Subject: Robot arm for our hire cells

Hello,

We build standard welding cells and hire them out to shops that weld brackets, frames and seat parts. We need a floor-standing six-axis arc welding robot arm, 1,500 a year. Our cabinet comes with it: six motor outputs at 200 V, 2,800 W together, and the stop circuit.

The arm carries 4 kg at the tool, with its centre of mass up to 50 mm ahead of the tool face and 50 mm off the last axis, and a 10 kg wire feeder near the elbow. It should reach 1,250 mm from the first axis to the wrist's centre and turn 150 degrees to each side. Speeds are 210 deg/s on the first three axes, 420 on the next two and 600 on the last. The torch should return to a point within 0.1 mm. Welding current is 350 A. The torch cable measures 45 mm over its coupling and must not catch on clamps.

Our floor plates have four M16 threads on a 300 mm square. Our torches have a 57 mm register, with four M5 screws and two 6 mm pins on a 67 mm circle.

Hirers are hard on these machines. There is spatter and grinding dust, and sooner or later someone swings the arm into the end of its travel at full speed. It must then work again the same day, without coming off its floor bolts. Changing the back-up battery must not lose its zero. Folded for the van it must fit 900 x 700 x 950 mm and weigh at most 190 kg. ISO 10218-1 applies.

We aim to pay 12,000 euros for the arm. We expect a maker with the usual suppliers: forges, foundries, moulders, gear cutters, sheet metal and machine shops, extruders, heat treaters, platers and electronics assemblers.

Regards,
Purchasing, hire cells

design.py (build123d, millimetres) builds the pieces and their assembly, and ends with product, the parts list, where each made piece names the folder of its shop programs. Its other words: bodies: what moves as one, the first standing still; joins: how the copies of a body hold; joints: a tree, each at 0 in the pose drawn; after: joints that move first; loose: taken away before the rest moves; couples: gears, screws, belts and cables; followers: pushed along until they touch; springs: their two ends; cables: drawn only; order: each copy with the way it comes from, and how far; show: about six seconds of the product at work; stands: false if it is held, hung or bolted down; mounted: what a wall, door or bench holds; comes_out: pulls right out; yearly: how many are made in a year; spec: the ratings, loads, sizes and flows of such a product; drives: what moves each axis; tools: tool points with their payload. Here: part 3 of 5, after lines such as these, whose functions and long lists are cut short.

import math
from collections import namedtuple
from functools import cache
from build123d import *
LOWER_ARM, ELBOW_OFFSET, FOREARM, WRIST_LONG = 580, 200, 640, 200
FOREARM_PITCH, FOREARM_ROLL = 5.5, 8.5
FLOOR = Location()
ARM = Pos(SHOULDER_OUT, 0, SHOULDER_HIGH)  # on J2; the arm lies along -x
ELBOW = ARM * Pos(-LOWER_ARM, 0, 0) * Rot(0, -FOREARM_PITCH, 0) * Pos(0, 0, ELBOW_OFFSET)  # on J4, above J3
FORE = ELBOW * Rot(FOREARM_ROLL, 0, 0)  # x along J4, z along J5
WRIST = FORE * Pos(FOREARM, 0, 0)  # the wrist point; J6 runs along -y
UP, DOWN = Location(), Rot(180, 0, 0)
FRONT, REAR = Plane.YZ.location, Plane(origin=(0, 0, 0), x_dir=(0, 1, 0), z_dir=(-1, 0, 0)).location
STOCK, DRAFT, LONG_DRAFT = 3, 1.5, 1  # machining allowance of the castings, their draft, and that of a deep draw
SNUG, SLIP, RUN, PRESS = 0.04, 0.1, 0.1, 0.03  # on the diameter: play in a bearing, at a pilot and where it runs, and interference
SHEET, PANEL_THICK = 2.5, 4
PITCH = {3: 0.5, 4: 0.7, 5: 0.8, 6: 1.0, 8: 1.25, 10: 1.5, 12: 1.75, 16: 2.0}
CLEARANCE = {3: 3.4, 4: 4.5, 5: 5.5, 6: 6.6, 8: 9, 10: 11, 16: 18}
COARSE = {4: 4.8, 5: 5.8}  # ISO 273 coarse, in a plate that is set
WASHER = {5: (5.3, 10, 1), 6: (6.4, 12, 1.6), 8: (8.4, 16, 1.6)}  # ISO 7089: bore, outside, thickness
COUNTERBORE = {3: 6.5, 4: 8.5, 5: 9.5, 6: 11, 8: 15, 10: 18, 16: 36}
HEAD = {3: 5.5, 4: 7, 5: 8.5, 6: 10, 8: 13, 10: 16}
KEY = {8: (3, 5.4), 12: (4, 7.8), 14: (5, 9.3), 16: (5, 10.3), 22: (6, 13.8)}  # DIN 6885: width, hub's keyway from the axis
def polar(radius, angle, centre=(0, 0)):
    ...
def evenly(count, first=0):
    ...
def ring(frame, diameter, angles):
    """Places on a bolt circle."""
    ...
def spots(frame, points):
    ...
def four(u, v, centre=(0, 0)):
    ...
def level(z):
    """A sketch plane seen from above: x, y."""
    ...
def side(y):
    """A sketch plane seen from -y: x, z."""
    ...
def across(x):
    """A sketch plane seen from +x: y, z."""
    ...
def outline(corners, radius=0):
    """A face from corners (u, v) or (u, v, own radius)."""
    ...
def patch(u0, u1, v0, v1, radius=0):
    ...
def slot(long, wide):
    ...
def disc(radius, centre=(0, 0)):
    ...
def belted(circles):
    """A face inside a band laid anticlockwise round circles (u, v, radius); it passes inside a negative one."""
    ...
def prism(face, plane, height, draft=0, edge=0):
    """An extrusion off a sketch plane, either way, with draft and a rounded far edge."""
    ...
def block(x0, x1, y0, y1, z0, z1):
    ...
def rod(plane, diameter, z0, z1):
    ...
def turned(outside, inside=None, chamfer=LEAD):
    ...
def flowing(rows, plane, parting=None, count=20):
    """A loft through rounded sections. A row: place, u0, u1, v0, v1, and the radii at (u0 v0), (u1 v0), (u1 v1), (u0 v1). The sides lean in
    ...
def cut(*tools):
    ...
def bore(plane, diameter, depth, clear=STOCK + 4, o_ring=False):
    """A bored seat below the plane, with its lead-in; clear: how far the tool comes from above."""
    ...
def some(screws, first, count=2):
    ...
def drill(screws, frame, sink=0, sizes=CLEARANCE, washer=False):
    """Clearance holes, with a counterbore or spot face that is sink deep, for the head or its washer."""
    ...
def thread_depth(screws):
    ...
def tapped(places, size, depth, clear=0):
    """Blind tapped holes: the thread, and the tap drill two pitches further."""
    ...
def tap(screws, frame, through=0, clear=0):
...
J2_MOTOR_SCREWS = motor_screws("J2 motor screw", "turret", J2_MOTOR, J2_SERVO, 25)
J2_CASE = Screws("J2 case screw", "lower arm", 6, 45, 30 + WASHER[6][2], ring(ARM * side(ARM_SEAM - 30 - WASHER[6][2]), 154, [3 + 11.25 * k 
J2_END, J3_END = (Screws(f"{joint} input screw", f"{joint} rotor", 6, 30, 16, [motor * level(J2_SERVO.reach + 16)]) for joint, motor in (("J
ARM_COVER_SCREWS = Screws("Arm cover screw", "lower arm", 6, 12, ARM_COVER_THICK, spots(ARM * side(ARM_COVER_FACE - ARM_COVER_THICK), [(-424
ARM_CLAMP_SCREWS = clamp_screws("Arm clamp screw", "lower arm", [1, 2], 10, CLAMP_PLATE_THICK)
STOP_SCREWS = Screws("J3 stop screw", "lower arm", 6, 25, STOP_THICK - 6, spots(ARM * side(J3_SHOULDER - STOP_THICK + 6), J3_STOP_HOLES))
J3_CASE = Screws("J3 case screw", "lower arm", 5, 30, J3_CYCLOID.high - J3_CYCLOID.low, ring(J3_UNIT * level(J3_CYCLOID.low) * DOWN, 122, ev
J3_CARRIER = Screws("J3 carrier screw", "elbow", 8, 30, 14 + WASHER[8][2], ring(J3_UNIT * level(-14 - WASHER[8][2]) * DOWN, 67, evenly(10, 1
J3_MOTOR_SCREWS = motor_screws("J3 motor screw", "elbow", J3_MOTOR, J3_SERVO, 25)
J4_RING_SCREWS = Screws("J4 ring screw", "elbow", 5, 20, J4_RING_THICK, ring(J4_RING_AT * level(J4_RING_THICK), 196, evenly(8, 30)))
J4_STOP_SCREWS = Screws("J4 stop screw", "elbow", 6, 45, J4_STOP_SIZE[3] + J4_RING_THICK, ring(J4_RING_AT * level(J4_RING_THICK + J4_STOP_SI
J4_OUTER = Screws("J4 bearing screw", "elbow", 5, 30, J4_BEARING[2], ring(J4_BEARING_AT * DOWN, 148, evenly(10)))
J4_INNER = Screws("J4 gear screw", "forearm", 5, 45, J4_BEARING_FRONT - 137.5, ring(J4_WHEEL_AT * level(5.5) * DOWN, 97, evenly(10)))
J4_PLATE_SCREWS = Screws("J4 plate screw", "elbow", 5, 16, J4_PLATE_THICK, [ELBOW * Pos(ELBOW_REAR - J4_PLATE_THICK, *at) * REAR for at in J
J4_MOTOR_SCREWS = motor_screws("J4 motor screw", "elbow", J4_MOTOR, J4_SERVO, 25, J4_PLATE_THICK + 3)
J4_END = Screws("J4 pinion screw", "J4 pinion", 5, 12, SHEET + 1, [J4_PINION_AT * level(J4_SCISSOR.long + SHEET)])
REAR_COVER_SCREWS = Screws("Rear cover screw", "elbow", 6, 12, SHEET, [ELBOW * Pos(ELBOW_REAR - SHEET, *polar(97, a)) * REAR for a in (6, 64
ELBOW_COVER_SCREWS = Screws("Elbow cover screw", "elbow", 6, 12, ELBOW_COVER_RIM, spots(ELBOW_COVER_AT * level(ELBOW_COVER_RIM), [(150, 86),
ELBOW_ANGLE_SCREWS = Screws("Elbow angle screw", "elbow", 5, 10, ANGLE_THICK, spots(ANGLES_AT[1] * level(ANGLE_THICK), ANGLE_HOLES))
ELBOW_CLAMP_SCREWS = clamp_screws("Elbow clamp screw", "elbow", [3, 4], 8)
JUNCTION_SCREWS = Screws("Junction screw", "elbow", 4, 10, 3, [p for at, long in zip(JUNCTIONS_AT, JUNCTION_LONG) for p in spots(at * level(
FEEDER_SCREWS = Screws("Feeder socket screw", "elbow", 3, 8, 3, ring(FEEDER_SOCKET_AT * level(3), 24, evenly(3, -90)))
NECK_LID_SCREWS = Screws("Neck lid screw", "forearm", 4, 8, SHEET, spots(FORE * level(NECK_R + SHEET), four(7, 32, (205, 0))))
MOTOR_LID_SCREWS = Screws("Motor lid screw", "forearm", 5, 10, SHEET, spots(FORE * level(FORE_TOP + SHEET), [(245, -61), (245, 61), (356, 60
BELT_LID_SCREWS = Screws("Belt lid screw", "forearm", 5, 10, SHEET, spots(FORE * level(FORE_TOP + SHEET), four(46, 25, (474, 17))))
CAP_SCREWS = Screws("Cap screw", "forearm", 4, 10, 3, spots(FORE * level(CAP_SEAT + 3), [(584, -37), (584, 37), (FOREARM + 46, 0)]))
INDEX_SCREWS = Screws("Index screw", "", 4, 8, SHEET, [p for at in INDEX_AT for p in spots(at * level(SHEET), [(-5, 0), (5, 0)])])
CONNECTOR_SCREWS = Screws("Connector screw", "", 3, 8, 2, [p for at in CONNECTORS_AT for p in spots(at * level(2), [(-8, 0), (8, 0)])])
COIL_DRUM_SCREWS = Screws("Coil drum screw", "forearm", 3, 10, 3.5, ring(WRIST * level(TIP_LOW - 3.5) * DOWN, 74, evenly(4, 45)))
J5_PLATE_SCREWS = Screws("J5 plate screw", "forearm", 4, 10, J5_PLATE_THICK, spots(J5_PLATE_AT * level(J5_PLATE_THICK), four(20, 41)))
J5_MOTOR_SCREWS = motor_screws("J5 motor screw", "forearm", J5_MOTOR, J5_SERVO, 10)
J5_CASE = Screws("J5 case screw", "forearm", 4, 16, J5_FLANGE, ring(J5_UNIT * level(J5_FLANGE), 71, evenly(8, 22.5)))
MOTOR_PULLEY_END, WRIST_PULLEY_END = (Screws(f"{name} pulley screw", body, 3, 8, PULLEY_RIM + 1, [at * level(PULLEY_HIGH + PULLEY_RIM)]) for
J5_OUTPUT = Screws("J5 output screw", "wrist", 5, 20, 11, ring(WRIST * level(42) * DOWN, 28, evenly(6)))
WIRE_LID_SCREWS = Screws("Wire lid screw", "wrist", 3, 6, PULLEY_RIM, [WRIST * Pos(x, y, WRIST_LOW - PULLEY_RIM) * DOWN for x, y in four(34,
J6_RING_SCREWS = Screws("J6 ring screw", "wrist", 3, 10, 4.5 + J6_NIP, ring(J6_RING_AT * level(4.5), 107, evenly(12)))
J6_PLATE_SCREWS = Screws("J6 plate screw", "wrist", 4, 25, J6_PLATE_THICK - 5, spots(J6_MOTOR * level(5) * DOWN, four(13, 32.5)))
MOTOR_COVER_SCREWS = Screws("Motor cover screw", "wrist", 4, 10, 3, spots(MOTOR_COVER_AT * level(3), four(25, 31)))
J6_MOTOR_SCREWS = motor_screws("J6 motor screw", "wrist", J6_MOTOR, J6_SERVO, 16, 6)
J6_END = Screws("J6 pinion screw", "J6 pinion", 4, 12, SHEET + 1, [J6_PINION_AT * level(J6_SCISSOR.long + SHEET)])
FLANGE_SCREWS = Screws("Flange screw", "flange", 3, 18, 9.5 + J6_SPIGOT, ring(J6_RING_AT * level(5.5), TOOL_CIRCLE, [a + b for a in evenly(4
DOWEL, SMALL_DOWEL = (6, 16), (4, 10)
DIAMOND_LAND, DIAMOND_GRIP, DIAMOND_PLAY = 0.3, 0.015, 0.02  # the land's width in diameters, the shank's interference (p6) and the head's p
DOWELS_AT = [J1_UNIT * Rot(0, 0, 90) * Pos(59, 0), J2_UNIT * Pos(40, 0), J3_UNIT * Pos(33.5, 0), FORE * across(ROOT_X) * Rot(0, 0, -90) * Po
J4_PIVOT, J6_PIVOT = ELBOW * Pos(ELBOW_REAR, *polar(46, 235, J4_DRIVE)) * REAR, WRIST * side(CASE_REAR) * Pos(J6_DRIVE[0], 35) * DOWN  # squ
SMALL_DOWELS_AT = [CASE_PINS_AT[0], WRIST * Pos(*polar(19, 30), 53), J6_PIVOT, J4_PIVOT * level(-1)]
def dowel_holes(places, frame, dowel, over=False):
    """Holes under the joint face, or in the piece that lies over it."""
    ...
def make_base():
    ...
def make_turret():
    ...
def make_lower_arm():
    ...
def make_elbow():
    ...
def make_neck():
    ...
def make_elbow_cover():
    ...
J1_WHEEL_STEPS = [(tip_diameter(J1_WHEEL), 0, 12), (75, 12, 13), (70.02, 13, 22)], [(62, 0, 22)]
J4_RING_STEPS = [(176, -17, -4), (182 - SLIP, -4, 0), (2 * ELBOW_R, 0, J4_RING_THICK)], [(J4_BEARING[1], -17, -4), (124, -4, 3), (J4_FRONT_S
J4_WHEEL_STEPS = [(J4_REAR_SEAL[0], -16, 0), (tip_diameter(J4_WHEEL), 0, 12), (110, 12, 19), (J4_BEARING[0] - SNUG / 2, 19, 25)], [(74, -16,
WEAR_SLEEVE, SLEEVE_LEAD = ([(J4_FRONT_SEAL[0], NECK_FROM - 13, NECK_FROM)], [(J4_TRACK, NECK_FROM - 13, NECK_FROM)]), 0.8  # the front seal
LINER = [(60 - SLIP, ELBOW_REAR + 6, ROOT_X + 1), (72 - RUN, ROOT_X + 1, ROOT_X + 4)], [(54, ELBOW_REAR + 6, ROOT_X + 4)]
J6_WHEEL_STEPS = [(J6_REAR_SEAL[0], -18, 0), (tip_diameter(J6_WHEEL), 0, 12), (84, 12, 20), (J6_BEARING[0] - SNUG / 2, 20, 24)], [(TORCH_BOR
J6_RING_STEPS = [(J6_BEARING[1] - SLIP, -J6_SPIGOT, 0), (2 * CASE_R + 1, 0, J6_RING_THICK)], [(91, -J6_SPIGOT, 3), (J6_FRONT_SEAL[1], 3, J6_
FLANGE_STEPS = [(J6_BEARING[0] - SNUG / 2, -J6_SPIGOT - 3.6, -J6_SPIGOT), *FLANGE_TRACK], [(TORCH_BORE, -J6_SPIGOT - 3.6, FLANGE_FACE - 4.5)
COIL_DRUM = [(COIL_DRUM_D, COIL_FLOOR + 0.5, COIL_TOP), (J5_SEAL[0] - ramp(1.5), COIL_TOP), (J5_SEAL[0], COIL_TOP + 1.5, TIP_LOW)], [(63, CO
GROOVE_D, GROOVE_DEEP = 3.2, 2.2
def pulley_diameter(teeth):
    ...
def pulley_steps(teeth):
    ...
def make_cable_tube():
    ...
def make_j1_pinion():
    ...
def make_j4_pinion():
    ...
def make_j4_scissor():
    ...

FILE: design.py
@cache
def make_scissor_spring():
    with BuildPart() as p:
        add(turned([(SPRING_D, 0, SPRING_FITTED)], [(SPRING_D - 2 * SPRING_WIRE, 0, SPRING_FITTED)], 0))
    return p.part


def make_j1_gear():
    with BuildPart() as p:
        add(turned(*J1_WHEEL_STEPS))
        drill(J1_WHEEL_SCREWS, J1_WHEEL_AT, sink=5)
        cut(tooth_gaps(J1_WHEEL, 0, 12))
    return p.part


def make_j4_gear():
    with BuildPart() as p:
        add(turned(*J4_WHEEL_STEPS))
        drill(J4_INNER, J4_WHEEL_AT, sink=5.5)
        cut(tooth_gaps(J4_WHEEL, 0, 12))
    return p.part


def make_j6_gear():
    with BuildPart() as p:
        add(turned(*J6_WHEEL_STEPS))
        tap(FLANGE_SCREWS, J6_WHEEL_AT)
        cut(tooth_gaps(J6_WHEEL, 0, 12))
    return p.part


def make_j4_ring():
    with BuildPart() as p:
        add(turned(*J4_RING_STEPS))
        drill(J4_RING_SCREWS, J4_RING_AT)
        drill(J4_STOP_SCREWS, J4_RING_AT)
        tap(J4_OUTER, J4_RING_AT)
        tapped(ring(level(J4_RING_THICK), 168, (-47, -35)), 4, 5)
        cut(prism(patch(-84, -68, -1.6, 1.6, 1.55), level(J4_RING_THICK), -1))  # J4's zero mark
        spare(RING_SPARES, J4_RING_AT)
    return p.part


def make_coil_drum():
    with BuildPart() as p:
        add(turned(*COIL_DRUM))
        drill(COIL_DRUM_SCREWS, WRIST, sink=TIP_LOW - COIL_TOP - COIL_DRUM_SCREWS.grip)
        cut(prism(slot(*RIBBON_SLOT), DRUM_SLOT, TIP_LOW - COIL_TOP))
    return p.part


def make_wear_sleeve():
    with BuildPart() as p:
        add(turned(*WEAR_SLEEVE, SLEEVE_LEAD))
    return p.part


def make_liner():
    with BuildPart() as p:
        add(turned(*LINER))
    return p.part


def make_j6_ring():
    with BuildPart() as p:
        add(turned(*J6_RING_STEPS))
        drill(J6_RING_SCREWS, J6_RING_AT, sink=4)
        cut(*(rod(at, 3, 0, J6_RING_THICK) for at in ring(FLOOR, 107, (105, 285))))  # jacking threads
        cut(prism(patch(49, 66, -3.1, 3.1, 3.05), level(J6_RING_THICK) * Rot(0, 0, J6_MARK), -2))
    return p.part


def make_tool_flange():
    with BuildPart() as p:
        add(turned(*FLANGE_STEPS))
        drill(FLANGE_SCREWS, J6_RING_AT, sink=4)
        cut(*(rod(at, 5, FLANGE_STEPS[0][0][1], FLANGE_FACE) for at in ring(FLOOR, TOOL_CIRCLE, evenly(4, 45))))
        reamed(ring(level(FLANGE_FACE), TOOL_CIRCLE, (0, 180)), FLOOR, 6, 6)
        cut(prism(slot(4.5, 3.2), level(FLANGE_FACE) * Rot(0, 0, J6_MARK) * Pos(38.75, 0), -0.8))  # J6's zero mark stops short of the lead-in
    return p.part


def pulley(teeth):
    root = pulley_diameter(teeth) / 2 - GROOVE_DEEP
    groove = prism(patch(root, root + 8, -GROOVE_D / 2, GROOVE_D / 2, GROOVE_D / 2 - 0.05), level(2), PULLEY_HIGH)
    with BuildPart() as p:
        add(turned(*pulley_steps(teeth), chamfer=0))
        cut(*(groove.moved(Rot(0, 0, a)) for a in evenly(teeth)), keyway(J5_SERVO.shaft, 0, PULLEY_HIGH, PULLEY_KEY_PLAY))
    return p.part


def make_motor_pulley():
    return pulley(PULLEY_TEETH[0])


def make_wrist_pulley():
    return pulley(PULLEY_TEETH[1])


# ---------------------------------------------------------------- milled pieces
def make_j4_plate():
    with BuildPart() as p:
        add(prism(j4_plate_outline(), Pos(-J4_DRIVE[0], -J4_DRIVE[1]), J4_PLATE_THICK))
        add(rod(FLOOR, 80 - SETTING, J4_PLATE_THICK, J4_PLATE_THICK + 3))
        bore(DOWN, J4_SERVO.pilot, 12)
        drill(J4_PLATE_SCREWS, J4_MOTOR, sizes=COARSE)
        reamed([J4_PIVOT * DOWN], J4_MOTOR, SMALL_DOWEL[0], 4.5)
        drill(J4_MOTOR_SCREWS, J4_MOTOR)
    return p.part


def make_j6_plate():
    with BuildPart() as p:
        add(prism(patch(*J6_PLATE, 12), Pos(-J6_DRIVE[0], 0), J6_PLATE_THICK))
        add(rod(FLOOR, 60 - SETTING, J6_PLATE_THICK, J6_PLATE_THICK + 3))
        bore(DOWN, J6_SERVO.pilot, 7)
        cut(rod(FLOOR, 55, 6, J6_PLATE_THICK + 3))
        drill(J6_PLATE_SCREWS, J6_MOTOR, sink=5, sizes=COARSE)
        dowel_holes([J6_PIVOT], J6_MOTOR, SMALL_DOWEL, over=True)
        tap(MOTOR_COVER_SCREWS, J6_MOTOR)
        drill(J6_MOTOR_SCREWS, J6_MOTOR)
    return p.part


STOP_AT = ARM * side(J3_SHOULDER) * Pos(-LOWER_ARM, 0)


def make_j3_stop():
    with BuildPart() as p:
        plan = [(-50, -34), (-61, -52), (-61, -92), (-24, -92), (STOP_SHOULDER, -83), (STOP_SHOULDER, -65), (-17, -56), (-34, -49, 30)]
        add(prism(outline(plan, 3), level(-STOP_HEEL), STOP_HEEL + STOP_THICK))
        cut(prism(outline([(-70, -54), (-16, -96), (0, -96), (0, -20), (-70, -20)]), FLOOR, -STOP_HEEL))  # the heel that is left takes the pad's whole face
        drill(STOP_SCREWS, STOP_AT, sink=6)
    return p.part


def make_j1_stop():
    (thick, wide, low, high), (reach, tip, top) = J1_STOP_FOOT, J1_STOP_NOSE
    root = tip / 2 + (reach - thick) * math.tan(math.radians(J1_STOP_ANGLE))
    half = [(0, wide / 2, 0), (thick, wide / 2, 3), (thick, root, 5.05), (reach, tip / 2, 1)]
    with BuildPart() as p:
        add(prism(outline(half + [(u, -v, r) for u, v, r in half[::-1]]), level(low), high - low))
        cut(block(thick, reach, -wide, wide, top, high))
        tap(DRUM_PLUGS, J1_STOP_AT, through=thick)
    return p.part


def make_j4_stop():
    middle, deep, half, thick = J4_STOP_SIZE
    inner, outer, lean = middle - deep / 2, middle + deep / 2, deep / 2 * math.tan(math.radians(J4_STOP_ANGLE))
    with BuildPart() as p:
        add(prism(outline([(inner, lean - half), (outer, -half - lean), (outer, half + lean), (inner, half - lean)], 1), FLOOR, thick))
        drill(J4_STOP_SCREWS, J4_STOP_AT)
    return p.part


# ---------------------------------------------------------------- sheet pieces
def flat(face, thick, frame, *screw_sets, tapped_sets=(), windows=()):
    """A laser-cut plate that lies on its frame, with clearance holes, tapped holes and windows."""
    with BuildPart() as p:
        add(prism(face, FLOOR, thick))
        for screws, sizes in [*((s, CLEARANCE[s.size]) for s in screw_sets), *((s, s.size) for s in tapped_sets)]:
            cut(*(rod(frame.inverse() * at, sizes, 5, -30) for at in screws.places))
        for window in windows:
            cut(prism(window, FLOOR, thick))
    return p.part


def seen(frame, place):
    return tuple((frame.inverse() * place).position)[:2]


def make_j1_bar():
    (wide, high), (root, tip, taper, long) = J1_BAR_HEAD, J1_BAR_STEM
    half = [(wide / 2, high, 3), (wide / 2, 0, 1), (root / 2, 0, 5), (tip / 2, -taper, 0), (tip / 2, -long, 1)]
    with BuildPart() as p:
        add(prism(outline(half + [(-u, v, r) for u, v, r in half[::-1]]), FLOOR, J1_BAR_THICK))
        drill(J1_BAR_SCREWS, J1_BAR_AT)
    return p.part


def make_connector_panel():
    sockets = [patch(u - 12, u + 12, v - 32, v + 32, 3) for u, v in (seen(PANEL_AT, at) for at in SOCKETS_AT)]
    ports = [disc(6.2, seen(PANEL_AT, at)) for at in (PORT_AT, GAS_IN, SPARE_PORT)] + [disc(14, seen(PANEL_AT, TERMINAL_AT))]
    return flat(patch(-117, 117, 9, 134, 6), PANEL_THICK, PANEL_AT, PANEL_SCREWS, TERMINAL_SCREWS, tapped_sets=[SOCKET_SCREWS, INSULATOR_SCREWS, BLANK_SCREWS], windows=sockets + ports)


def make_bottom_plate():
    plan = disc(DRUM_R - DRUM_WALL - 3).fuse(patch(PANEL_X + 2, -60, 10 - BOX_HALF, BOX_HALF - 10, 6)).clean().faces()[0]
    return flat(plan, BOTTOM_THICK, BOTTOM_AT, BOTTOM_SCREWS)


def make_box_lid():
    return flat(patch(-264, -184, -105, 105, 6), SHEET, level(BOX_LID_Z), BOX_LID_SCREWS)


def make_turret_lid():
    plan = [(-178, -74), (-114, -76), (-96, -112), (-55, -112), (-55, -65), (50, -65), (50, 76), (30, 97), (-48, 117, 40), (-54, 122), (-94, 122), (-112, 100), (-166, 82), (-189, 38, 80), (-188, -36, 80)]
    return flat(outline(plan, 4), SHEET, level(TURRET_TOP), TURRET_LID_SCREWS, LIFTER_BOLTS, windows=[disc(11, LID_GROMMET)])


SIDE_COVER_AT = side(TURRET_SIDE)


def make_side_cover():
    return flat(outline(SIDE_BOX, 6), SHEET, SIDE_COVER_AT, SIDE_COVER_SCREWS, TURRET_ANGLE_SCREWS, windows=[disc(6.2, seen(SIDE_COVER_AT, GAS_OUT))])


def make_boot_plate():
    return flat(patch(-28, 28, -54, 42, 4), SHEET, BOOT_SEAT * level(BOOT_RIM), BOOT_SCREWS, windows=[patch(-21.5, 24, -30, 30, 18)])


ARM_COVER_AT = ARM * side(ARM_COVER_FACE)


def make_arm_cover():
    plan = [(-434, 18), (-146, 17), (-137, -8), (-122, -62), (-120, -91), (-448, -91), (-452, -76), (-441, -30)]
    return flat(outline(plan, 5), ARM_COVER_THICK, ARM_COVER_AT, ARM_COVER_SCREWS, tapped_sets=[ARM_CLAMP_SCREWS])


def make_clamp_plate():
    slots = [patch(u - 2.75, u + 2.75, -13, 13, 2.7) for u in (CLAMP_HOLES, -CLAMP_HOLES)]
    return flat(patch(-30, 30, -17, 17, 3), CLAMP_PLATE_THICK, CLAMP_PLATES_AT[0], windows=slots)


def make_angle_plate():
    return flat(patch(-52, 35, -15, 19, 3), CLAMP_PLATE_THICK, ANGLE_PLATE_AT, TURRET_ANGLE_SCREWS)


REAR_COVER_AT = ELBOW * across(ELBOW_REAR - SHEET)


def make_rear_cover():
    face = disc(ELBOW_R - 1).cut(disc(56, J4_DRIVE), disc(11, J4_EARS[0]), patch(2, 70, -120, NOTCH_EDGE, 4), patch(-60, 10, -120, -101)).faces().sort_by(SortBy.AREA)[-1]
    return flat(face, SHEET, REAR_COVER_AT, REAR_COVER_SCREWS, windows=[disc(33), disc(11, REAR_GROMMET)])


def notch(place):
    """The V of a zero mark, in an edge that runs along x through the place; it points to +y."""
    return outline([(-2.5, -1), (2.5, -1), (0, 2.5)]).moved(place)


def make_neck_lid():
    return flat(patch(192, 218.5, -39, 39, 3), SHEET, FORE * level(NECK_R), NECK_LID_SCREWS, windows=[notch(Pos(192, 0) * Rot(0, 0, -90))])


def make_motor_lid():
    return flat(outline([(237, -68), (300, -68, 40), (364, -45), (366, 66), (237, 68)], 6), SHEET, FORE * level(FORE_TOP), MOTOR_LID_SCREWS)


def make_belt_lid():
    return flat(patch(420, 528, -16, 49, 6), SHEET, FORE * level(FORE_TOP), BELT_LID_SCREWS)


def make_index_plate():
    return flat(patch(-14, 14, -6, 6, 2), SHEET, INDEX_AT[0], some(INDEX_SCREWS, 0), windows=[notch(Pos(0, -6))])


WIRE_LID_AT = WRIST * level(WRIST_LOW - PULLEY_RIM)


def make_wire_lid():
    return flat(patch(-38, 38, -137, -29, 4), PULLEY_RIM, WIRE_LID_AT, WIRE_LID_SCREWS._replace(places=[at * level(1) for at in WIRE_LID_SCREWS.places]))


def make_j5_plate():  # the slots set the belt's tension
    slots = [patch(u - 4.5, u + 4.5, v - 2.3, v + 2.3, 2.25) for u, v in (seen(J5_PLATE_AT, at) for at in J5_PLATE_SCREWS.places)]
    return flat(patch(-37, 37, -48, 48, 6), J5_PLATE_THICK, J5_PLATE_AT, tapped_sets=[J5_MOTOR_SCREWS], windows=[disc(J5_SERVO.pilot / 2 + 0.15), *slots])


def make_shaft_washer():
    return flat(disc(13), SHEET, FLOOR, windows=[disc(CLEARANCE[5] / 2)])


def make_small_shaft_washer():  # it keeps J6's loose half on its hub
    return flat(disc(J6_SCISSOR.hub / 2 + 2.5), SHEET, FLOOR, windows=[disc(CLEARANCE[J6_END.size] / 2)])


def make_large_shaft_washer():  # likewise at J4
    return flat(disc(J4_SCISSOR.hub / 2 + 3.5), SHEET, FLOOR, windows=[disc(CLEARANCE[J4_END.size] / 2)])


def make_motor_pulley_rim():
    return flat(disc(15), PULLEY_RIM, FLOOR, windows=[disc(CLEARANCE[3] / 2)])


def make_wrist_pulley_rim():
    return flat(disc(23), PULLEY_RIM, FLOOR, windows=[disc(CLEARANCE[3] / 2)])


def bent(foot, leg, thick, radius):
    """The section of an angle: its foot runs to -x, its leg stands at x = 0."""
    return outline([(-foot, 0), (0, 0, radius + thick), (0, leg), (-thick, leg), (-thick, thick, radius), (-foot, thick)])


def make_lead_angle():
    with BuildPart() as p:
        add(prism(bent(ANGLE_FOOT, ANGLE_LEG, ANGLE_THICK, ANGLE_THICK), side(ANGLE_WIDE / 2), ANGLE_WIDE))
        drill(TURRET_ANGLE_SCREWS, ANGLES_AT[0])
        tap(TURRET_CLAMP_SCREWS, ANGLES_AT[0], through=ANGLE_THICK)
    return p.part


LIFTER_AT = Pos(LIFTER_X, 0, TURRET_TOP + SHEET)


def make_lifting_bracket():
    upright = LIFTER_AT.inverse() * across(LIFTER_X + 5)
    with BuildPart() as p:
        add(prism(bent(LIFTER_FOOT, 300, LIFTER_THICK, LIFTER_RADIUS), side(150), 300))
        add(prism(outline(LIFTER), upright, -60), mode=Mode.INTERSECT)
        cut(*(rod(upright * Pos(*at), 28, -15, 0) for at in LIFTER_EYES))
        drill(LIFTER_BOLTS, LIFTER_AT)
        cut(rod(LIFTER_SPARE, CLEARANCE[LIFTER_BOLTS.size], -LIFTER_THICK, 0))
    return p.part


def make_battery_board():
    return flat(patch(-BOARD_SIZE[0] / 2, BOARD_SIZE[0] / 2, -BOARD_SIZE[1] / 2, BOARD_SIZE[1] / 2), BOARD_THICK, FLOOR, windows=[disc(1.6, at) for at in BOARD_HOLES])


# ---------------------------------------------------------------- mouldings: the outside, and the room that the core leaves
MOULD_WALL = 2.5
CAP_AT, CAP_GAP = WRIST * level(CAP_SEAT), 0.8  # the seam has room for the gate's vestige
SCREW_SLEEVE = (4.5, 5.5, 3)  # bore, outside, length: the screws tighten on steel sleeves, so that the plastic's creep leaves them tight
SLEEVE_HOLE = {4: SCREW_SLEEVE[1] - PRESS}
SLEEVES_AT = [at * level(-SCREW_SLEEVE[2]) for at in CAP_SCREWS.places + MOTOR_COVER_SCREWS.places]


def cap_body(inset):
    """Runs on past its open end."""
    body = prism(belted([(0, 0, TIP_R + 0.5 - inset), (-110, 0, 46 - inset)]), FLOOR, FORE_TOP - CAP_SEAT - inset, 2, 14 - inset)
    for at, turn in zip(CAP_SCREWS.places, (-90, 90, 0)):
        pocket = outline([(-6 - inset, -6 - inset, 5 + inset), (30, -6 - inset), (30, 6 + inset), (-6 - inset, 6 + inset, 5 + inset)])
        floor = 3 if inset == 0 else 0
        wide = Solid.make_loft([pocket.outer_wire().moved(level(floor)), pocket.scale(1.08, about=(0, 0, 0)).outer_wire().moved(level(floor + 26))])
        body = body.cut(wide.moved(Pos(*seen(CAP_AT, at)) * Rot(0, 0, turn)))
    return body


CAP_BEHIND = block(-200, CAP_FROM - FOREARM + CAP_GAP, -70, 70, -1, 40)


def make_tip_cap():
    with BuildPart() as p:
        add(cap_body(0))
        cut(cap_body(MOULD_WALL), CAP_BEHIND)
        drill(CAP_SCREWS, CAP_AT, sizes=SLEEVE_HOLE)
    return p.part


MOTOR_COVER_LONG = 98
COVER_NOTCH = Solid.make_loft([patch(2 + g, 20 - g, -46, -26).outer_wire().moved(level(z)) for g, z in ((0, 0), (1, 12))])


def motor_cover_body(inset):
    body = prism(patch(-34 + inset, 34 - inset, -39 + inset, 39 - inset, 14 - inset), FLOOR, MOTOR_COVER_LONG - inset, DRAFT, 8 - inset)
    return body.cut(*(Solid.make_cone(10.5 + inset, 12.5 + inset, MOTOR_COVER_LONG).moved(Pos(*at, 3 if inset == 0 else 0)) for at in four(29, 35)))


def make_motor_cover():
    with BuildPart() as p:
        add(motor_cover_body(0))
        cut(motor_cover_body(MOULD_WALL), COVER_NOTCH)
        drill(MOTOR_COVER_SCREWS, MOTOR_COVER_AT, sizes=SLEEVE_HOLE)
    return p.part


# Along it: half width, lower and upper edge, corner. The nose grips the lead.
BOOT = [(-20, 19, -28.5, 29.5, 17), (44, 18.5, -26, 28.6, 17), (86, 12.8, 1, 28, 12), (BOOT_LONG, 11.3, BOOT_NOSE - 11.4, BOOT_NOSE + 11.4, 10.8)]
BOOT_SOLE = Rot(0, -BOOT_LEAN, 0)


def boot_body(inset):
    rows = [(s, inset - u, u - inset, low + inset, high - inset, *[r - inset] * 4) for s, u, low, high, r in BOOT]
    return flowing(rows, level, count=9)


def boot_outside():
    return boot_body(0).split(Plane(BOOT_SOLE), Keep.TOP).fuse(prism(patch(-28, 28, -42, 42, 4), BOOT_SOLE, 1.2 * BOOT_RIM))  # the plate squeezes the rim


def make_boot():
    with BuildPart() as p:
        add(boot_outside())
        cut(boot_body(MOULD_WALL))
        drill(BOOT_SCREWS, BOOT_AT)
    return p.part


# ---------------------------------------------------------------- bought parts
def threads(frame, *screw_sets):
    """The tapped holes of a bought part, in its own coordinates."""
    ends = lambda s, at: [list((frame.inverse() * at * level(-s.grip - depth)).position) for depth in (0, thread_depth(s))]
    return [{"male": False, "d": s.size, "pitch": PITCH[s.size], "from": ends(s, at)[0], "to": ends(s, at)[1]} for s in screw_sets for at in s.places]


def stud(size, length):
    return [{"male": True, "d": size, "pitch": PITCH[size], "from": [0, 0, 0], "to": [0, 0, -length]}]


def hexagon(across_flats):
    return outline([polar(across_flats / math.sqrt(3), a) for a in evenly(6)])

@cache
def make_screw(standard, size, length):
    with BuildPart() as p:
        add(turned([(size, -length, 0)], chamfer=0.12 * min(size, 5)))
        if standard == "ISO4017":
            add(prism(hexagon({6: 10, 10: 16}[size]), FLOOR, {6: 4, 10: 6.4}[size]))
        elif standard == "ISO7380":
            wide, high = {3: (5.7, 1.65), 5: (9.5, 2.75), 8: (14, 4.4), 10: (17.5, 5.5)}[size]
            add(prism(disc(wide / 2), FLOOR, high, 0, 0.8 * high))
            cut(prism(hexagon(0.6 * size), level(0.3 * high), high))
        else:
            add(turned([(HEAD[size], 0, size)], chamfer=0) & turned([(HEAD[size], -size, size)], chamfer=0.1 * size))
            cut(prism(hexagon({3: 2.5, 4: 3, 5: 4, 6: 5, 8: 6, 10: 8}[size]), level(0.45 * size), size))
    return p.part


def fitted(screws):
    return [at * make_screw(screws.standard, screws.size, screws.length) for at in screws.places]


@cache
def make_ring(bore_d, outside, wide, chamfer=0.3):
    """A spacer, sleeve, washer, terminal, bushed buffer or cable tie."""
    with BuildPart() as p:
        add(turned([(outside, 0, wide)], [(bore_d, 0, wide)], chamfer))
    return p.part


def washers(screws):
    return [at * level(-WASHER[screws.size][2]) * make_ring(*WASHER[screws.size], 0) for at in screws.places]


def make_seal(shaft, outside, wide):
    """As sold: its rubber jacket is over the bore's size, and its lip under the shaft's."""
    with BuildPart() as p:
        add(turned([(outside + 0.2, 0, wide)], [(shaft + 2, 0, wide / 2 - 1), (shaft - 0.4, wide / 2 - 1, wide / 2 + 1), (shaft + 2, wide / 2 + 1, wide)], 0.3))
    return p.part


@cache
def make_dowel(size, length):
    with BuildPart() as p:
        add(turned([(size, 0, length)], chamfer=0.1 * size))
    return p.part


@cache
def make_diamond_pin(size, length):
    """A round shank, which is pressed in, and a head that slides into its hole and bears on two lands."""
    land = DIAMOND_LAND * size / 2
    half = [(land, size / 2), (land + size / 2 * math.tan(math.radians(30)), 0), (land, -size / 2)]
    with BuildPart() as p:
        add(turned([(size + DIAMOND_GRIP, 0, length / 2), (size - DIAMOND_PLAY, length / 2, length)], chamfer=0.1 * size))
        cut(rod(FLOOR, 2 * size, length / 2, length).cut(prism(outline(half + [(-u, v) for u, v in half[::-1]]), level(length / 2), length / 2)))
    return p.part


@cache
def make_nut(size):
    across_flats, high = {5: (8, 4.7), 6: (10, 5.2), 12: (18, 6)}[size]  # ISO 4032; M12 is ISO 4035
    with BuildPart() as p:
        add(prism(hexagon(across_flats), FLOOR, high))
        cut(rod(FLOOR, size, 0, high))
    return p.part


def nuts(screws):
    return [at * level(-screws.grip) * DOWN * make_nut(screws.size) for at in screws.places]


def make_o_ring(unit):
    """As it lies, stretched 2 per cent onto its groove's root."""
    with BuildPart() as p:
        Torus((unit.body - 3) / 2 + 1, 1)
    return p.part


def servo_section(servo, grow=0):
    """A motor's square body, with its corners cut away for the screws."""
    half, keep = servo.frame / 2 + grow, servo.circle / 2 / math.sqrt(2) - HEAD[servo.bolt] / 2 - 1.5
    quarter = [(half, keep - 0.03 * servo.frame, 1), (keep, keep, 0.04 * servo.frame), (keep - 0.03 * servo.frame, half, 1)]
    return outline([(*tuple(Vector(u, v).rotate(Axis.Z, a))[:2], r) for a in evenly(4) for u, v, r in quarter])


def make_stator(servo):
    half = servo.frame / 2
    with BuildPart() as p:
        add(prism(patch(-half, half, -half, half, 0.09 * servo.frame), FLOOR, -servo.flange))
        add(rod(FLOOR, servo.pilot - SLIP, 0, servo.spigot))
        add(prism(servo_section(servo), level(-servo.flange), servo.flange - servo.stator))
        add(prism(patch(-0.2 * servo.frame, 0.2 * servo.frame, -servo.stator + 2, -servo.stator + 2 + 0.3 * servo.frame, 2), side(half - 1), -5 - 0.07 * servo.frame, edge=1))  # power plug
        if servo.frame > 100:  # the screws of its terminal box
            add([rod(at, 6, 0, 2) for at in spots(side(half + 4 + 0.07 * servo.frame) * DOWN, four(20, 14, (0, servo.stator - 2 - 0.15 * servo.frame)))])
        cut(rod(FLOOR, servo.shaft + 4 + RUN, -servo.stator, servo.spigot), rod(FLOOR, half + 1, -servo.stator + 5, -servo.flange - 2))
        cut(*(rod(at, CLEARANCE[servo.bolt], -servo.flange, 0) for at in ring(FLOOR, servo.circle, evenly(4, 45))))
    return p.part


def make_rotor(servo):
    journal, back = servo.shaft + 4, -servo.stator - servo.brake - 6
    width, top = KEY[servo.shaft]
    with BuildPart() as p:
        add(turned([(journal, back, -servo.stator + 5.1), (servo.frame / 2, -servo.stator + 5.1, -servo.flange - 2.1), (journal, -servo.flange - 2.1, servo.collar), (servo.shaft - 0.02, servo.collar, servo.reach)], chamfer=0.3))
        add(block(0, top - 0.2, -width / 2 + 0.01, width / 2 - 0.01, servo.collar + 1, servo.reach - 1))
        if servo in SHAFT_ENDS:
            tapped([level(servo.reach)], SHAFT_ENDS[servo].size, thread_depth(SHAFT_ENDS[servo]))
    return p.part


SHAFT_ENDS = {J1_SERVO: J1_END, J2_SERVO: J2_END, J3_SERVO: J3_END, J5_SERVO: MOTOR_PULLEY_END}


def make_brake(servo):
    with BuildPart() as p:
        add(prism(servo_section(servo, -0.4), level(-servo.stator), -servo.brake))
        cut(rod(level(-servo.stator), servo.shaft + 5, -servo.brake, 0))
    return p.part


def make_encoder(servo):
    back = level(-servo.stator - servo.brake)
    with BuildPart() as p:
        add(prism(servo_section(servo), back, -5))
        add(prism(disc(0.44 * servo.frame), back, -servo.encoder, 0, 3))
        add(prism(patch(-0.12 * servo.frame, 0.12 * servo.frame, 0, servo.frame / 2 + 6, 2), back * level(-0.5), 1.5 - servo.encoder, edge=1))  # signal plug
        if servo.frame > 100:  # the screws of its end cap
            add([rod(at, 7, 0, -2.5) for at in spots(back * level(-5), four(servo.frame / 2 - 7, 33))])
        cut(rod(back, servo.shaft + 5, -7, 0))
    return p.part


def make_cycloid_case(unit, frame, screws):
    groove = unit.high + 6
    with BuildPart() as p:
        add(turned([(unit.body - SLIP, NOSE, unit.low), (unit.flange, unit.low, unit.high), (unit.body - SLIP, unit.high, unit.length)], [(unit.nose + RUN, NOSE, NOSE + 4), (unit.carrier + RUN, NOSE + 4, unit.length - 5), (unit.nose + RUN, unit.length - 5, unit.length)]))
        cut(turned([(unit.body + 2, groove - 1.4, groove + 1.4)], [(unit.body - 3, groove - 1.4, groove + 1.4)], 0))
        if unit is J2_CYCLOID:
            tap(screws, frame)
            dowel_holes(DOWELS_AT[4:], frame, DOWEL, over=True)
        else:
            drill(screws, frame)
    return p.part


def make_cycloid_carrier(unit, frame, screws, dowel):
    with BuildPart() as p:
        add(turned([(unit.nose - SLIP, 0, NOSE + 4.05), (unit.carrier, NOSE + 4.05, unit.length - 5.05), (unit.nose - SLIP, unit.length - 5.05, unit.length - 1)], [(unit.bore, 0, unit.length - 1)]))
        tap(screws, frame)
        dowel_holes([dowel], frame, DOWEL, over=True)
        if unit is J1_CYCLOID:  # the grease's way down to the drain
            cut(rod(Pos(*J1_DRAIN), 6, 0, unit.length))
    return p.part


def make_j1_input():
    """The hollow input of the J1 reducer."""
    top = J1_CYCLOID.length
    with BuildPart() as p:
        add(turned([(J1_CYCLOID.bore - RUN, 30, top - 0.9), (96, top - 0.9, top + 1), (108, top + 1, top + 10), (62 - SLIP, top + 10, top + 13)], [(57, 30, top + 13)]))
        tap(J1_WHEEL_SCREWS, J1_UNIT)
    return p.part


def make_input_gear(unit, frame, motor, servo):
    """The input gear that comes with a cycloidal reducer, keyed and screwed to the motor's shaft. The grease passes round it."""
    screw = SHAFT_ENDS[servo]
    start, floor, head = ((frame.inverse() * motor * level(z)).position.Z for z in (servo.collar, servo.reach + 2, servo.reach + screw.grip))
    with BuildPart() as p:
        add(turned([(unit.bore - 3, start, unit.length - 1)], [(servo.shaft, start, floor), (CLEARANCE[screw.size], floor, head), (COUNTERBORE[screw.size], head, unit.length - 1)]))
        cut(keyway(servo.shaft, start, floor))
    return p.part


def make_planetary_case(unit, frame, screws):
    hollow = unit.servo.shaft + 10 + RUN
    with BuildPart() as p:
        add(turned([(unit.servo.pilot - SLIP, -3, 0), (unit.flange, 0, unit.thick), (unit.body, unit.thick, unit.length)], [(hollow, -3, unit.length - 3), (unit.shaft + 4 + RUN, unit.length - 3, unit.length)]))
        tap(screws, frame)
    return p.part


def make_planetary_input(unit, frame, motor):
    start = (frame.inverse() * motor * level(unit.servo.collar)).position.Z
    with BuildPart() as p:
        add(turned([(unit.servo.shaft + 10, start, 21)]))
        cut(rod(FLOOR, unit.servo.shaft, start, 20), keyway(unit.servo.shaft, start, 20))
    return p.part


def make_planetary_output(unit, frame, screws):
    width, top = KEY[unit.shaft]
    with BuildPart() as p:
        add(turned([(unit.servo.shaft + 10, 21.1, unit.length - 3.05), (unit.shaft + 4, unit.length - 3.05, unit.collar), (unit.shaft + SHAFT_GRIP, unit.collar, unit.reach)], chamfer=0.3))
        add(block(0, top - 0.2, -width / 2, width / 2, unit.collar + 1, unit.reach - 1))
        tap(screws, frame)
    return p.part


def make_wave_case():
    with BuildPart() as p:
        add(turned([(63 - SLIP, -18, 0), (79, 0, J5_FLANGE), (60, J5_FLANGE, 26)], [(48 + RUN, -18, -14), (52 + RUN, -14, -6), (30 + RUN, -6, 16), (12 + RUN, 16, 26)]))
        drill(J5_CASE, J5_UNIT)
    return p.part


def make_wave_output():
    with BuildPart() as p:
        add(turned([(48 - SLIP, -27, -13.95), (52, -13.95, -6.05)]))
        tap(J5_OUTPUT, J5_UNIT)
        dowel_holes(SMALL_DOWELS_AT[1:2], J5_UNIT, SMALL_DOWEL, over=True)
    return p.part


def make_wave_input():
    collar, (width, top) = J5_LEDGE + J5_SERVO.collar - J5_SEAT, KEY[J5_SERVO.shaft]
    with BuildPart() as p:
        add(turned([(30, -5.95, 15.95), (12, 15.95, collar), (J5_SERVO.shaft - 0.02, collar, collar + PULLEY_HIGH - 1)], chamfer=0.3))
        add(block(0, top - 0.2, -width / 2 + 0.01, width / 2 - 0.01, collar + 1, collar + PULLEY_HIGH - 2))
        tap(WRIST_PULLEY_END, J5_UNIT)
    return p.part


def make_belt():
    band = lambda grow: belted([(x, 0, pulley_diameter(teeth) / 2 + grow) for x, teeth in zip((-BELT_CENTRES, 0), PULLEY_TEETH)])
    with BuildPart() as p:
        add(prism(band(1.7), FLOOR, BELT_WIDE))
        cut(prism(band(0), FLOOR, BELT_WIDE))
    return p.part


def make_j4_bearing(outer):
    inside, outside, wide = J4_BEARING
    race = lambda grow: [(118 + grow, 0, 7 - grow / 2), (126 + grow, 7 - grow / 2, wide - 7 + grow / 2), (118 + grow, wide - 7 + grow / 2, wide)]
    with BuildPart() as p:
        add(turned([(outside - 0.02, 0, wide)], race(RUN)) if outer else turned(race(0), [(inside, 0, wide)]))
        drill(J4_OUTER if outer else J4_INNER, J4_BEARING_AT)
    return p.part


def make_bearing_ring(size, outer):
    inside, outside, wide = size
    middle = (inside + outside) / 2
    race = lambda grow: [(middle - 1 + grow, 0, wide / 3 - grow / 2), (middle + 1 + grow, wide / 3 - grow / 2, 2 * wide / 3 + grow / 2), (middle - 1 + grow, 2 * wide / 3 + grow / 2, wide)]
    with BuildPart() as p:
        add(turned([(outside, 0, wide)], race(RUN), 0) if outer else turned(race(0), [(inside, 0, wide)], 0))
    return p.part


@cache
def make_socket():
    with BuildPart() as p:
        add(prism(outline([(-18, -36), (0, -50), (18, -36), (18, 36), (0, 50), (-18, 36)], 6), FLOOR, 4))
        add(prism(patch(-17, 17, -36, 36, 4), FLOOR, 26, edge=2))
        add(prism(patch(-11.5, 11.5, -31.5, 31.5, 3), FLOOR, -18))
        add(rod(level(14) * Rot(0, 90, 0), 5, -22, 22))
        drill(some(SOCKET_SCREWS, 0), SOCKETS_AT[0])
    return p.part


def make_round_socket(outside, high):
    with BuildPart() as p:
        add(turned([(12, -11, 0), (outside, 0, high)], chamfer=1))
    return p.part


def make_feeder_socket():
    with BuildPart() as p:
        add(turned([(12.8, -8, 0), (30, 0, FEEDER_SCREWS.grip), (17, FEEDER_SCREWS.grip, 12)]))
        cut(rod(FLOOR, 13, 4, 12))
        drill(FEEDER_SCREWS, FEEDER_SOCKET_AT)
    return p.part


@cache
def make_gas_fitting():
    with BuildPart() as p:
        add(prism(hexagon(17), FLOOR, 9))
        add(turned([(12, -11, 0), (11, 0, 16)]))
        cut(rod(FLOOR, 6, -11, 16))
    return p.part


def make_gas_cap():
    with BuildPart() as p:
        add(turned([(14, 0, 11)], [(10.4, 0, 6), (0, 6, 11)], 1))
    return p.part


def make_drain_fitting():
    with BuildPart() as p:
        add(prism(hexagon(17), FLOOR, 9))
        add(turned([(12, -11, 0)]))
        port(level(9), 20)
    return p.part


def make_drain_elbow():
    spout = level(7) * Rot(0, 90, 0)
    with BuildPart() as p:
        add(prism(patch(-6, 6, -6, 6, 2), FLOOR, 13, edge=1))
        add([rod(FLOOR, 8, -8, 0), rod(spout, 11, 0, 14)])
        cut(rod(FLOOR, 5, -8, 9.5), rod(spout, 4.5, 0, 14))
    return p.part


def make_insulator():
    with BuildPart() as p:
        add(prism(patch(-32, 32, -30, 30, 3), FLOOR, 6))
        add(rod(FLOOR, 26, -10, 0))
        add([rod(TERMINAL_AT.inverse() * at, 9, -1, 0) for at in INSULATOR_SCREWS.places])
        cut(rod(FLOOR, 16, -10, 6))
        drill(TERMINAL_SCREWS, TERMINAL_AT)
        drill(INSULATOR_SCREWS, TERMINAL_AT)
    return p.part


def make_terminal():
    with BuildPart() as p:
        add(turned([(20, -12, -10), (16, -10, 6), (22, 6, 9)], chamfer=0))
        add(prism(patch(-14, 14, 6, 42, 10), across(-2.5), 5))
        add(prism(hexagon(16), Pos(0, 0, 28) * FRONT * level(-10), 20))
    return p.part


def make_junction(k, plugs):
    half = JUNCTION_LONG[k] / 2
    with BuildPart() as p:
        add(prism(patch(-9, 9, -half - 9, half + 9, 3), FLOOR, 3))
        add(prism(patch(-9, 9, -half, half, 2), FLOOR, JUNCTION_HIGH[k], edge=1))
        for along, up, plug in plugs:
            wide, thick, out = plug
            add(prism(patch(-wide / 2, wide / 2, -thick / 2, thick / 2, 1), across(-7) * Pos(along, up), -out - 2))
            if plug is POWER_PLUG:  # its latch faces the cover
                add(prism(patch(-3, 3, 0, thick / 2 + 2, 0.5), across(-7) * Pos(along, up), -out))
        drill(some(JUNCTION_SCREWS, 2 * k), JUNCTIONS_AT[k])
    return p.part


@cache
def make_lead_connector():
    wide, thick, out = LEAD_PLUG
    with BuildPart() as p:
        add(prism(patch(-12, 12, -17, 17, 1), FLOOR, 2))
        for way in (1, -1):
            add(prism(patch(-9, 9, -wide / 2, wide / 2), Pos(0, way * 10.5), 8.5))
            add(prism(patch(-wide / 2 + 0.5, wide / 2 - 0.5, -thick / 2, thick / 2, 1), across(-9 - out) * Pos(way * 10.5, 5), 18 + 2 * out))
        drill(some(CONNECTOR_SCREWS, 0), CONNECTORS_AT[0])
    return p.part


@cache
def make_ribbon_clamp():
    """As sold: over its slot's size, which shuts its slit on the ribbons."""
    with BuildPart() as p:
        add(prism(slot(*(size + 0.4 for size in RIBBON_SLOT)), FLOOR, BUSH_LONG))
        cut(block(-RIBBON_WIDE / 2, RIBBON_WIDE / 2, -RIBBON_THICK, RIBBON_THICK, 0, BUSH_LONG))
    return p.part


@cache
def make_buffer(size):
    wide, long, thick = size
    with BuildPart() as p:
        add(prism(patch(-wide / 2, wide / 2, -long / 2, long / 2, 1), FLOOR, thick))
    return p.part


def make_battery():
    with BuildPart() as p:
        add(prism(patch(-22, 22, -26, 26, 3), FLOOR, 16, edge=2))
        add(prism(patch(-6, 6, -35, 35, 3), FLOOR, 2))
        drill(BATTERY_SCREWS, BATTERY_AT)
    return p.part


@cache
def make_clamp(r=LEAD_D / 2 + 1, holes=CLAMP_HOLES, ear=8, half_wide=9):
    arch = lambda half, top: outline([(-half, 0), (half, 0), (half, top, half - 0.01), (-half, top, half - 0.01)])
    with BuildPart() as p:
        add(prism(patch(-holes - ear, holes + ear, -half_wide, half_wide, 3), FLOOR, CLAMP_THICK))
        add(prism(arch(r + CLAMP_THICK, 2 * r + CLAMP_THICK), side(half_wide), 2 * half_wide))
        cut(prism(arch(r, 2 * r), side(half_wide), 2 * half_wide))
        cut(*(rod(Pos(u, 0), CLEARANCE[5], 0, CLAMP_THICK) for u in (holes, -holes)))
    return p.part


def make_pad(diameter, high):
    with BuildPart() as p:
        add(prism(disc(diameter / 2), FLOOR, high, edge=2))
        add(rod(FLOOR, 6, -PAD_STUD, 0))
    return p.part


@cache
def make_grease_plug():
    with BuildPart() as p:
        add(turned([(8, -6, 0), (12, 0, 3)]))
        cut(prism(hexagon(4), level(-1), 5))
    return p.part


@cache
def make_blind_plug():
    with BuildPart() as p:
        add(turned([(23, -7, 0), (31, 0, 3)], chamfer=1))
        cut(turned([(22, 2, 4)], [(16, 2, 4)], 0))
    return p.part


def make_grommet(bore_d, hole, outside):
    """In a hole of the sheet that lies from z = 0 up."""
    with BuildPart() as p:
        add(turned([(outside, -3, 0), (hole, 0, SHEET), (hole + 3, SHEET, SHEET + 2)], [(bore_d, -3, SHEET + 2)], 0.7))
    return p.part


def make_edge_guard():
    with BuildPart() as p:
        add(prism(patch(-1.5, 6, -1.5, SHEET + 1.5, 1), across(8), 30))
        cut(prism(patch(0, 7, 0.1, SHEET - 0.1), across(7), 32))
    return p.part


def make_lug():
    with BuildPart() as p:
        add(turned([(LEAD_D + 1, 0, 20)], [(LEAD_D, 0, 16), (0, 16, 20)]))
        add(prism(belted([(0, 24, 7), (0, 36, 12)]), side(2), 4))
        cut(rod(side(0) * Pos(0, 36), 10.5, -3, 3))
    return p.part


if __name__ == "__main__":
    assembly = Compound(children=[
        FLOOR * make_base(),  # Base-1
        *fitted(DRUM_PLUGS),  # Drum plug
        J1_STOP_AT * make_j1_stop(),  # J1 stop-1
        J1_BAR_AT * make_j1_bar(),  # J1 bar-1
        *fitted(J1_BAR_SCREWS),  # J1 bar screw
        *[at * make_buffer(J1_BUFFER) for at in J1_BUFFERS_AT],  # J1 buffer
        BOTTOM_AT * make_bottom_plate(),  # Bottom plate-1
        *fitted(BOTTOM_SCREWS),  # Bottom screw
        *fitted(BASE_CLAMP_SCREWS),  # Base clamp screw
        *fitted(EARTH_BOLT),  # Earth bolt
        DRAIN_AT * make_drain_elbow(),  # Drain elbow-1
        PANEL_AT * make_connector_panel(),  # Connector panel-1
        *fitted(PANEL_SCREWS),  # Panel screw
        *fitted(BLANK_SCREWS),  # Blank screw
        *[at * make_socket() for at in SOCKETS_AT],  # Harness socket
        *fitted(SOCKET_SCREWS),  # Socket screw
        PORT_AT * make_round_socket(34, 16),  # Option socket-1
        *[at * make_gas_fitting() for at in (GAS_IN, GAS_OUT)],  # Gas fitting
        GAS_IN * level(10) * make_gas_cap(),  # Gas plug-1
        SPARE_PORT * make_drain_fitting(),  # Drain fitting-1
        *[at * level(-wall - 6) * make_nut(12) for at, wall in ((GAS_IN, PANEL_THICK), (SPARE_PORT, PANEL_THICK), (GAS_OUT, SHEET), (PORT_AT, PANEL_THICK))],  # Lock nut
        TERMINAL_AT * make_terminal(),  # Welding terminal-1
        TERMINAL_AT * make_insulator(),  # Insulator-1
        *fitted(INSULATOR_SCREWS),  # Insulator screw
        *fitted(TERMINAL_SCREWS),  # Terminal screw
        *nuts(TERMINAL_SCREWS),  # Terminal nut
        BOARD_AT * make_battery_board(),  # Battery board-1
        *[at * make_ring(3.2, 6, SPACER_HIGH) for at in spots(BOARD_AT * level(-SPACER_HIGH), BOARD_HOLES)],  # Board spacer
        *fitted(BOARD_SCREWS),  # Board screw
        BATTERY_AT * make_battery(),  # Battery-1
        *fitted(BATTERY_SCREWS),  # Battery screw
        *[at * make_ring(5.3, 10, 1) for at in EARTH_AT],  # Earth terminal
        *fitted(BASE_EARTH),  # Base earth screw
        *fitted(ARM_EARTH),  # Arm earth screw
        level(BOX_LID_Z) * make_box_lid(),  # Box lid-1
        *fitted(BOX_LID_SCREWS),  # Box lid screw
        J1_UNIT * make_cycloid_case(J1_CYCLOID, J1_UNIT, J1_CASE),  # J1 reducer case-1
        J1_UNIT * make_cycloid_carrier(J1_CYCLOID, J1_UNIT, J1_CARRIER, DOWELS_AT[0]),  # J1 reducer carrier-1
        J1_UNIT * make_j1_input(),  # J1 reducer input-1
        J1_UNIT * level(J1_CYCLOID.high + 6) * make_o_ring(J1_CYCLOID),  # J1 O-ring-1
        *fitted(J1_CARRIER),  # J1 carrier screw
        *fitted(J1_CASE),  # J1 case screw
        *fitted(J1_MOTOR_SCREWS),  # J1 motor screw
        J1_MOTOR * make_stator(J1_SERVO),  # J1 stator-1
        J1_ROTOR * make_rotor(J1_SERVO),  # J1 rotor-1
        J1_MOTOR * make_brake(J1_SERVO),  # J1 brake-1
        J1_MOTOR * make_encoder(J1_SERVO),  # J1 encoder-1
        J1_UNIT * make_cable_tube(),  # Cable tube-1
        J1_WHEEL_AT * make_j1_gear(),  # J1 gear-1
        *fitted(J1_WHEEL_SCREWS),  # J1 gear screw
        J1_PINION_AT * make_j1_pinion(),  # J1 pinion-1
        J1_PINION_AT * level(16) * make_shaft_washer(),  # Shaft washer-1
        *fitted(J1_END),  # J1 pinion screw
        level(J1_BEARING_LOW) * make_bearing_ring(J1_BEARING, True),  # J1 bearing outer-1
        level(J1_BEARING_LOW) * make_bearing_ring(J1_BEARING, False),  # J1 bearing inner-1
        level(J1_CEILING + 8) * make_seal(*J1_SEAL),  # J1 seal-1
        *[at * level(-DOWEL[1] / 2) * make_diamond_pin(*DOWEL) for at in DOWELS_AT],  # Dowel
        FLOOR * make_turret(),  # Turret-1
        level(TURRET_TOP) * make_turret_lid(),  # Turret lid-1
        Pos(*LID_GROMMET, TURRET_TOP + SHEET) * DOWN * make_grommet(14, 22, 32),  # Cable grommet-1
        *fitted(TURRET_LID_SCREWS),  # Turret lid screw
        SIDE_COVER_AT * make_side_cover(),  # Side cover-1
        *fitted(SIDE_COVER_SCREWS),  # Side cover screw
        BOOT_AT * make_boot(),  # Boot-1
        BOOT_SEAT * level(BOOT_RIM) * make_boot_plate(),  # Boot plate-1
        BOOT_AT * Pos(0, BOOT_NOSE, BOOT_LONG - 6) * make_ring(22.6, 25, 4),  # Boot tie-1
        *fitted(BOOT_SCREWS),  # Boot screw
        *[at * make_lead_angle() for at in ANGLES_AT],  # Lead angle
        *[at * make_clamp() for at in CLAMPS_AT],  # Lead clamp
        *fitted(MOTOR_CLAMP_SCREWS),  # Motor cable screw
        *[at * make_clamp(CONDUIT_D / 2, SADDLE_HOLES, 6, 8) for at in SADDLES_AT],  # Conduit clamp
        *fitted(SADDLE_SCREWS),  # Conduit screw
        ANGLE_PLATE_AT * make_angle_plate(),  # Angle plate-1
        *fitted(TURRET_ANGLE_SCREWS),  # Turret angle screw
        *nuts(TURRET_ANGLE_SCREWS),  # Angle nut
        *fitted(TURRET_CLAMP_SCREWS),  # Turret clamp screw
        LIFTER_AT * make_lifting_bracket(),  # Lifting bracket-1
        *fitted(LIFTER_BOLTS),  # Bracket bolt
        J2_UNIT * make_cycloid_case(J2_CYCLOID, J2_UNIT, J2_CASE),  # J2 reducer case-1
        J2_UNIT * make_cycloid_carrier(J2_CYCLOID, J2_UNIT, J2_CARRIER, DOWELS_AT[1]),  # J2 reducer carrier-1
        J2_UNIT * Rot(0, 0, 180) * make_input_gear(J2_CYCLOID, J2_UNIT, J2_MOTOR, J2_SERVO),  # J2 reducer input-1
        J2_UNIT * level(J2_CYCLOID.high + 6) * make_o_ring(J2_CYCLOID),  # J2 O-ring-1
        *fitted(J2_CARRIER),  # J2 carrier screw
        *fitted(J2_CASE),  # J2 case screw
        *washers(J2_CASE),  # J2 washer
        *fitted(J2_END),  # J2 input screw
        *fitted(J2_MOTOR_SCREWS),  # J2 motor screw
        J2_MOTOR * make_stator(J2_SERVO),  # J2 stator-1
        J2_MOTOR * make_rotor(J2_SERVO),  # J2 rotor-1
        J2_MOTOR * make_brake(J2_SERVO),  # J2 brake-1
        J2_MOTOR * make_encoder(J2_SERVO),  # J2 encoder-1
        ARM * make_lower_arm(),  # Lower arm-1
        ARM_COVER_AT * make_arm_cover(),  # Arm cover-1
        *fitted(ARM_COVER_SCREWS),  # Arm cover screw
        *[at * make_clamp_plate() for at in CLAMP_PLATES_AT],  # Clamp plate
        *fitted(ARM_CLAMP_SCREWS),  # Arm clamp screw
        PADS_AT[0] * make_pad(*PAD_SIZES[0]),  # J2 forward pad-1
        PADS_AT[1] * make_pad(*PAD_SIZES[1]),  # J2 rear pad-1

        PADS_AT[2] * make_pad(*PAD_SIZES[2]),  # J3 fold pad-1
        PADS_AT[3] * make_pad(*PAD_SIZES[3]),  # J3 stretch pad-1
        STOP_AT * make_j3_stop(),  # J3 stop-1
        *fitted(STOP_SCREWS),  # J3 stop screw
        *[at * make_grease_plug() for at in GREASE_AT],  # Grease plug
        J3_UNIT * make_cycloid_case(J3_CYCLOID, J3_UNIT, J3_CASE),  # J3 reducer case-1
        J3_UNIT * make_cycloid_carrier(J3_CYCLOID, J3_UNIT, J3_CARRIER, DOWELS_AT[2]),  # J3 reducer carrier-1
        J3_UNIT * Rot(0, 0, 90 + FOREARM_PITCH) * make_input_gear(J3_CYCLOID, J3_UNIT, J3_MOTOR, J3_SERVO),  # J3 reducer input-1
        J3_UNIT * level(J3_CYCLOID.high + 6) * make_o_ring(J3_CYCLOID),  # J3 O-ring-1
        *fitted(J3_CARRIER),  # J3 carrier screw
        *washers(J3_CARRIER),  # J3 washer
        *fitted(J3_END),  # J3 input screw
        *fitted(J3_CASE),  # J3 case screw
        *fitted(J3_MOTOR_SCREWS),  # J3 motor screw
        J3_MOTOR * make_stator(J3_SERVO),  # J3 stator-1
        J3_MOTOR * make_rotor(J3_SERVO),  # J3 rotor-1
        J3_MOTOR * make_brake(J3_SERVO),  # J3 brake-1
        J3_MOTOR * make_encoder(J3_SERVO),  # J3 encoder-1
        ELBOW * make_elbow(),  # Elbow-1
        ELBOW_COVER_AT * make_elbow_cover(),  # Elbow cover-1
        *fitted(ELBOW_COVER_SCREWS),  # Elbow cover screw
        *fitted(ELBOW_ANGLE_SCREWS),  # Elbow angle screw
        *fitted(ELBOW_CLAMP_SCREWS),  # Elbow clamp screw
        REAR_COVER_AT * make_rear_cover(),  # Rear cover-1
        *fitted(REAR_COVER_SCREWS),  # Rear cover screw
        REAR_COVER_AT * make_grommet(56, 66, 74),  # Bore grommet-1
        REAR_COVER_AT * Pos(*REAR_GROMMET) * make_grommet(5.8, 22, 32),  # Sensor grommet-1
        REAR_COVER_AT * Pos(0, NOTCH_EDGE) * make_edge_guard(),  # Edge guard-1
        *[at * make_blind_plug() for at in PLUGS_AT],  # Blind plug
        FEEDER_SOCKET_AT * make_feeder_socket(),  # Feeder socket-1
        *fitted(FEEDER_SCREWS),  # Feeder socket screw
        JUNCTIONS_AT[0] * make_junction(0, POWER_PLUGS),  # Junction-1
        JUNCTIONS_AT[1] * make_junction(1, SIGNAL_PLUGS),  # Signal junction-1
        *fitted(JUNCTION_SCREWS),  # Junction screw
        LUG_AT * make_lug(),  # Cable lug-1
        J4_MOTOR * make_j4_plate(),  # J4 plate-1
        *fitted(J4_PLATE_SCREWS),  # J4 plate screw
        J4_MOTOR * make_stator(J4_SERVO),  # J4 stator-1
        J4_MOTOR * make_rotor(J4_SERVO),  # J4 rotor-1
        J4_MOTOR * make_brake(J4_SERVO),  # J4 brake-1
        J4_MOTOR * make_encoder(J4_SERVO),  # J4 encoder-1
        *fitted(J4_MOTOR_SCREWS),  # J4 motor screw
        J4_UNIT * make_planetary_case(J4_PLANETARY, J4_UNIT, J4_MOTOR_SCREWS),  # J4 reducer case-1
        J4_UNIT * make_planetary_input(J4_PLANETARY, J4_UNIT, J4_MOTOR),  # J4 reducer input-1
        J4_OUTPUT * make_planetary_output(J4_PLANETARY, J4_OUTPUT, J4_END),  # J4 reducer output-1
        J4_PINION_AT * make_j4_pinion(),  # J4 pinion-1
        J4_SCISSOR_AT * make_j4_scissor(),  # J4 scissor-1
        *[at * make_scissor_spring() for at in SPRINGS_AT],  # Scissor spring
        J4_PINION_AT * level(J4_SCISSOR.long) * make_large_shaft_washer(),  # Large shaft washer-1
        *fitted(J4_END),  # J4 pinion screw
        J4_WHEEL_AT * make_j4_gear(),  # J4 gear-1
        *fitted(J4_INNER),  # J4 gear screw
        J4_BEARING_AT * make_j4_bearing(True),  # J4 bearing outer-1
        J4_BEARING_AT * make_j4_bearing(False),  # J4 bearing inner-1
        *fitted(J4_OUTER),  # J4 bearing screw
        J4_RING_AT * make_j4_ring(),  # J4 ring-1
        *fitted(J4_RING_SCREWS),  # J4 ring screw
        J4_STOP_AT * make_j4_stop(),  # J4 stop-1
        *[at * make_buffer(J4_BUFFER) for at in J4_BUFFERS_AT],  # J4 buffer
        *fitted(J4_STOP_SCREWS),  # J4 stop screw
        J4_RING_AT * level(3) * make_seal(*J4_FRONT_SEAL),  # J4 front seal-1
        ELBOW * across(J4_WALL - J4_REAR_SEAL[2]) * make_seal(*J4_REAR_SEAL),  # J4 rear seal-1
        FORE * make_neck(),  # Neck-1
        FORE * across(0) * make_wear_sleeve(),  # Wear sleeve-1
        FORE * across(0) * make_liner(),  # Liner-1
        FORE * level(NECK_R) * make_neck_lid(),  # Neck lid-1
        *fitted(NECK_LID_SCREWS),  # Neck lid screw
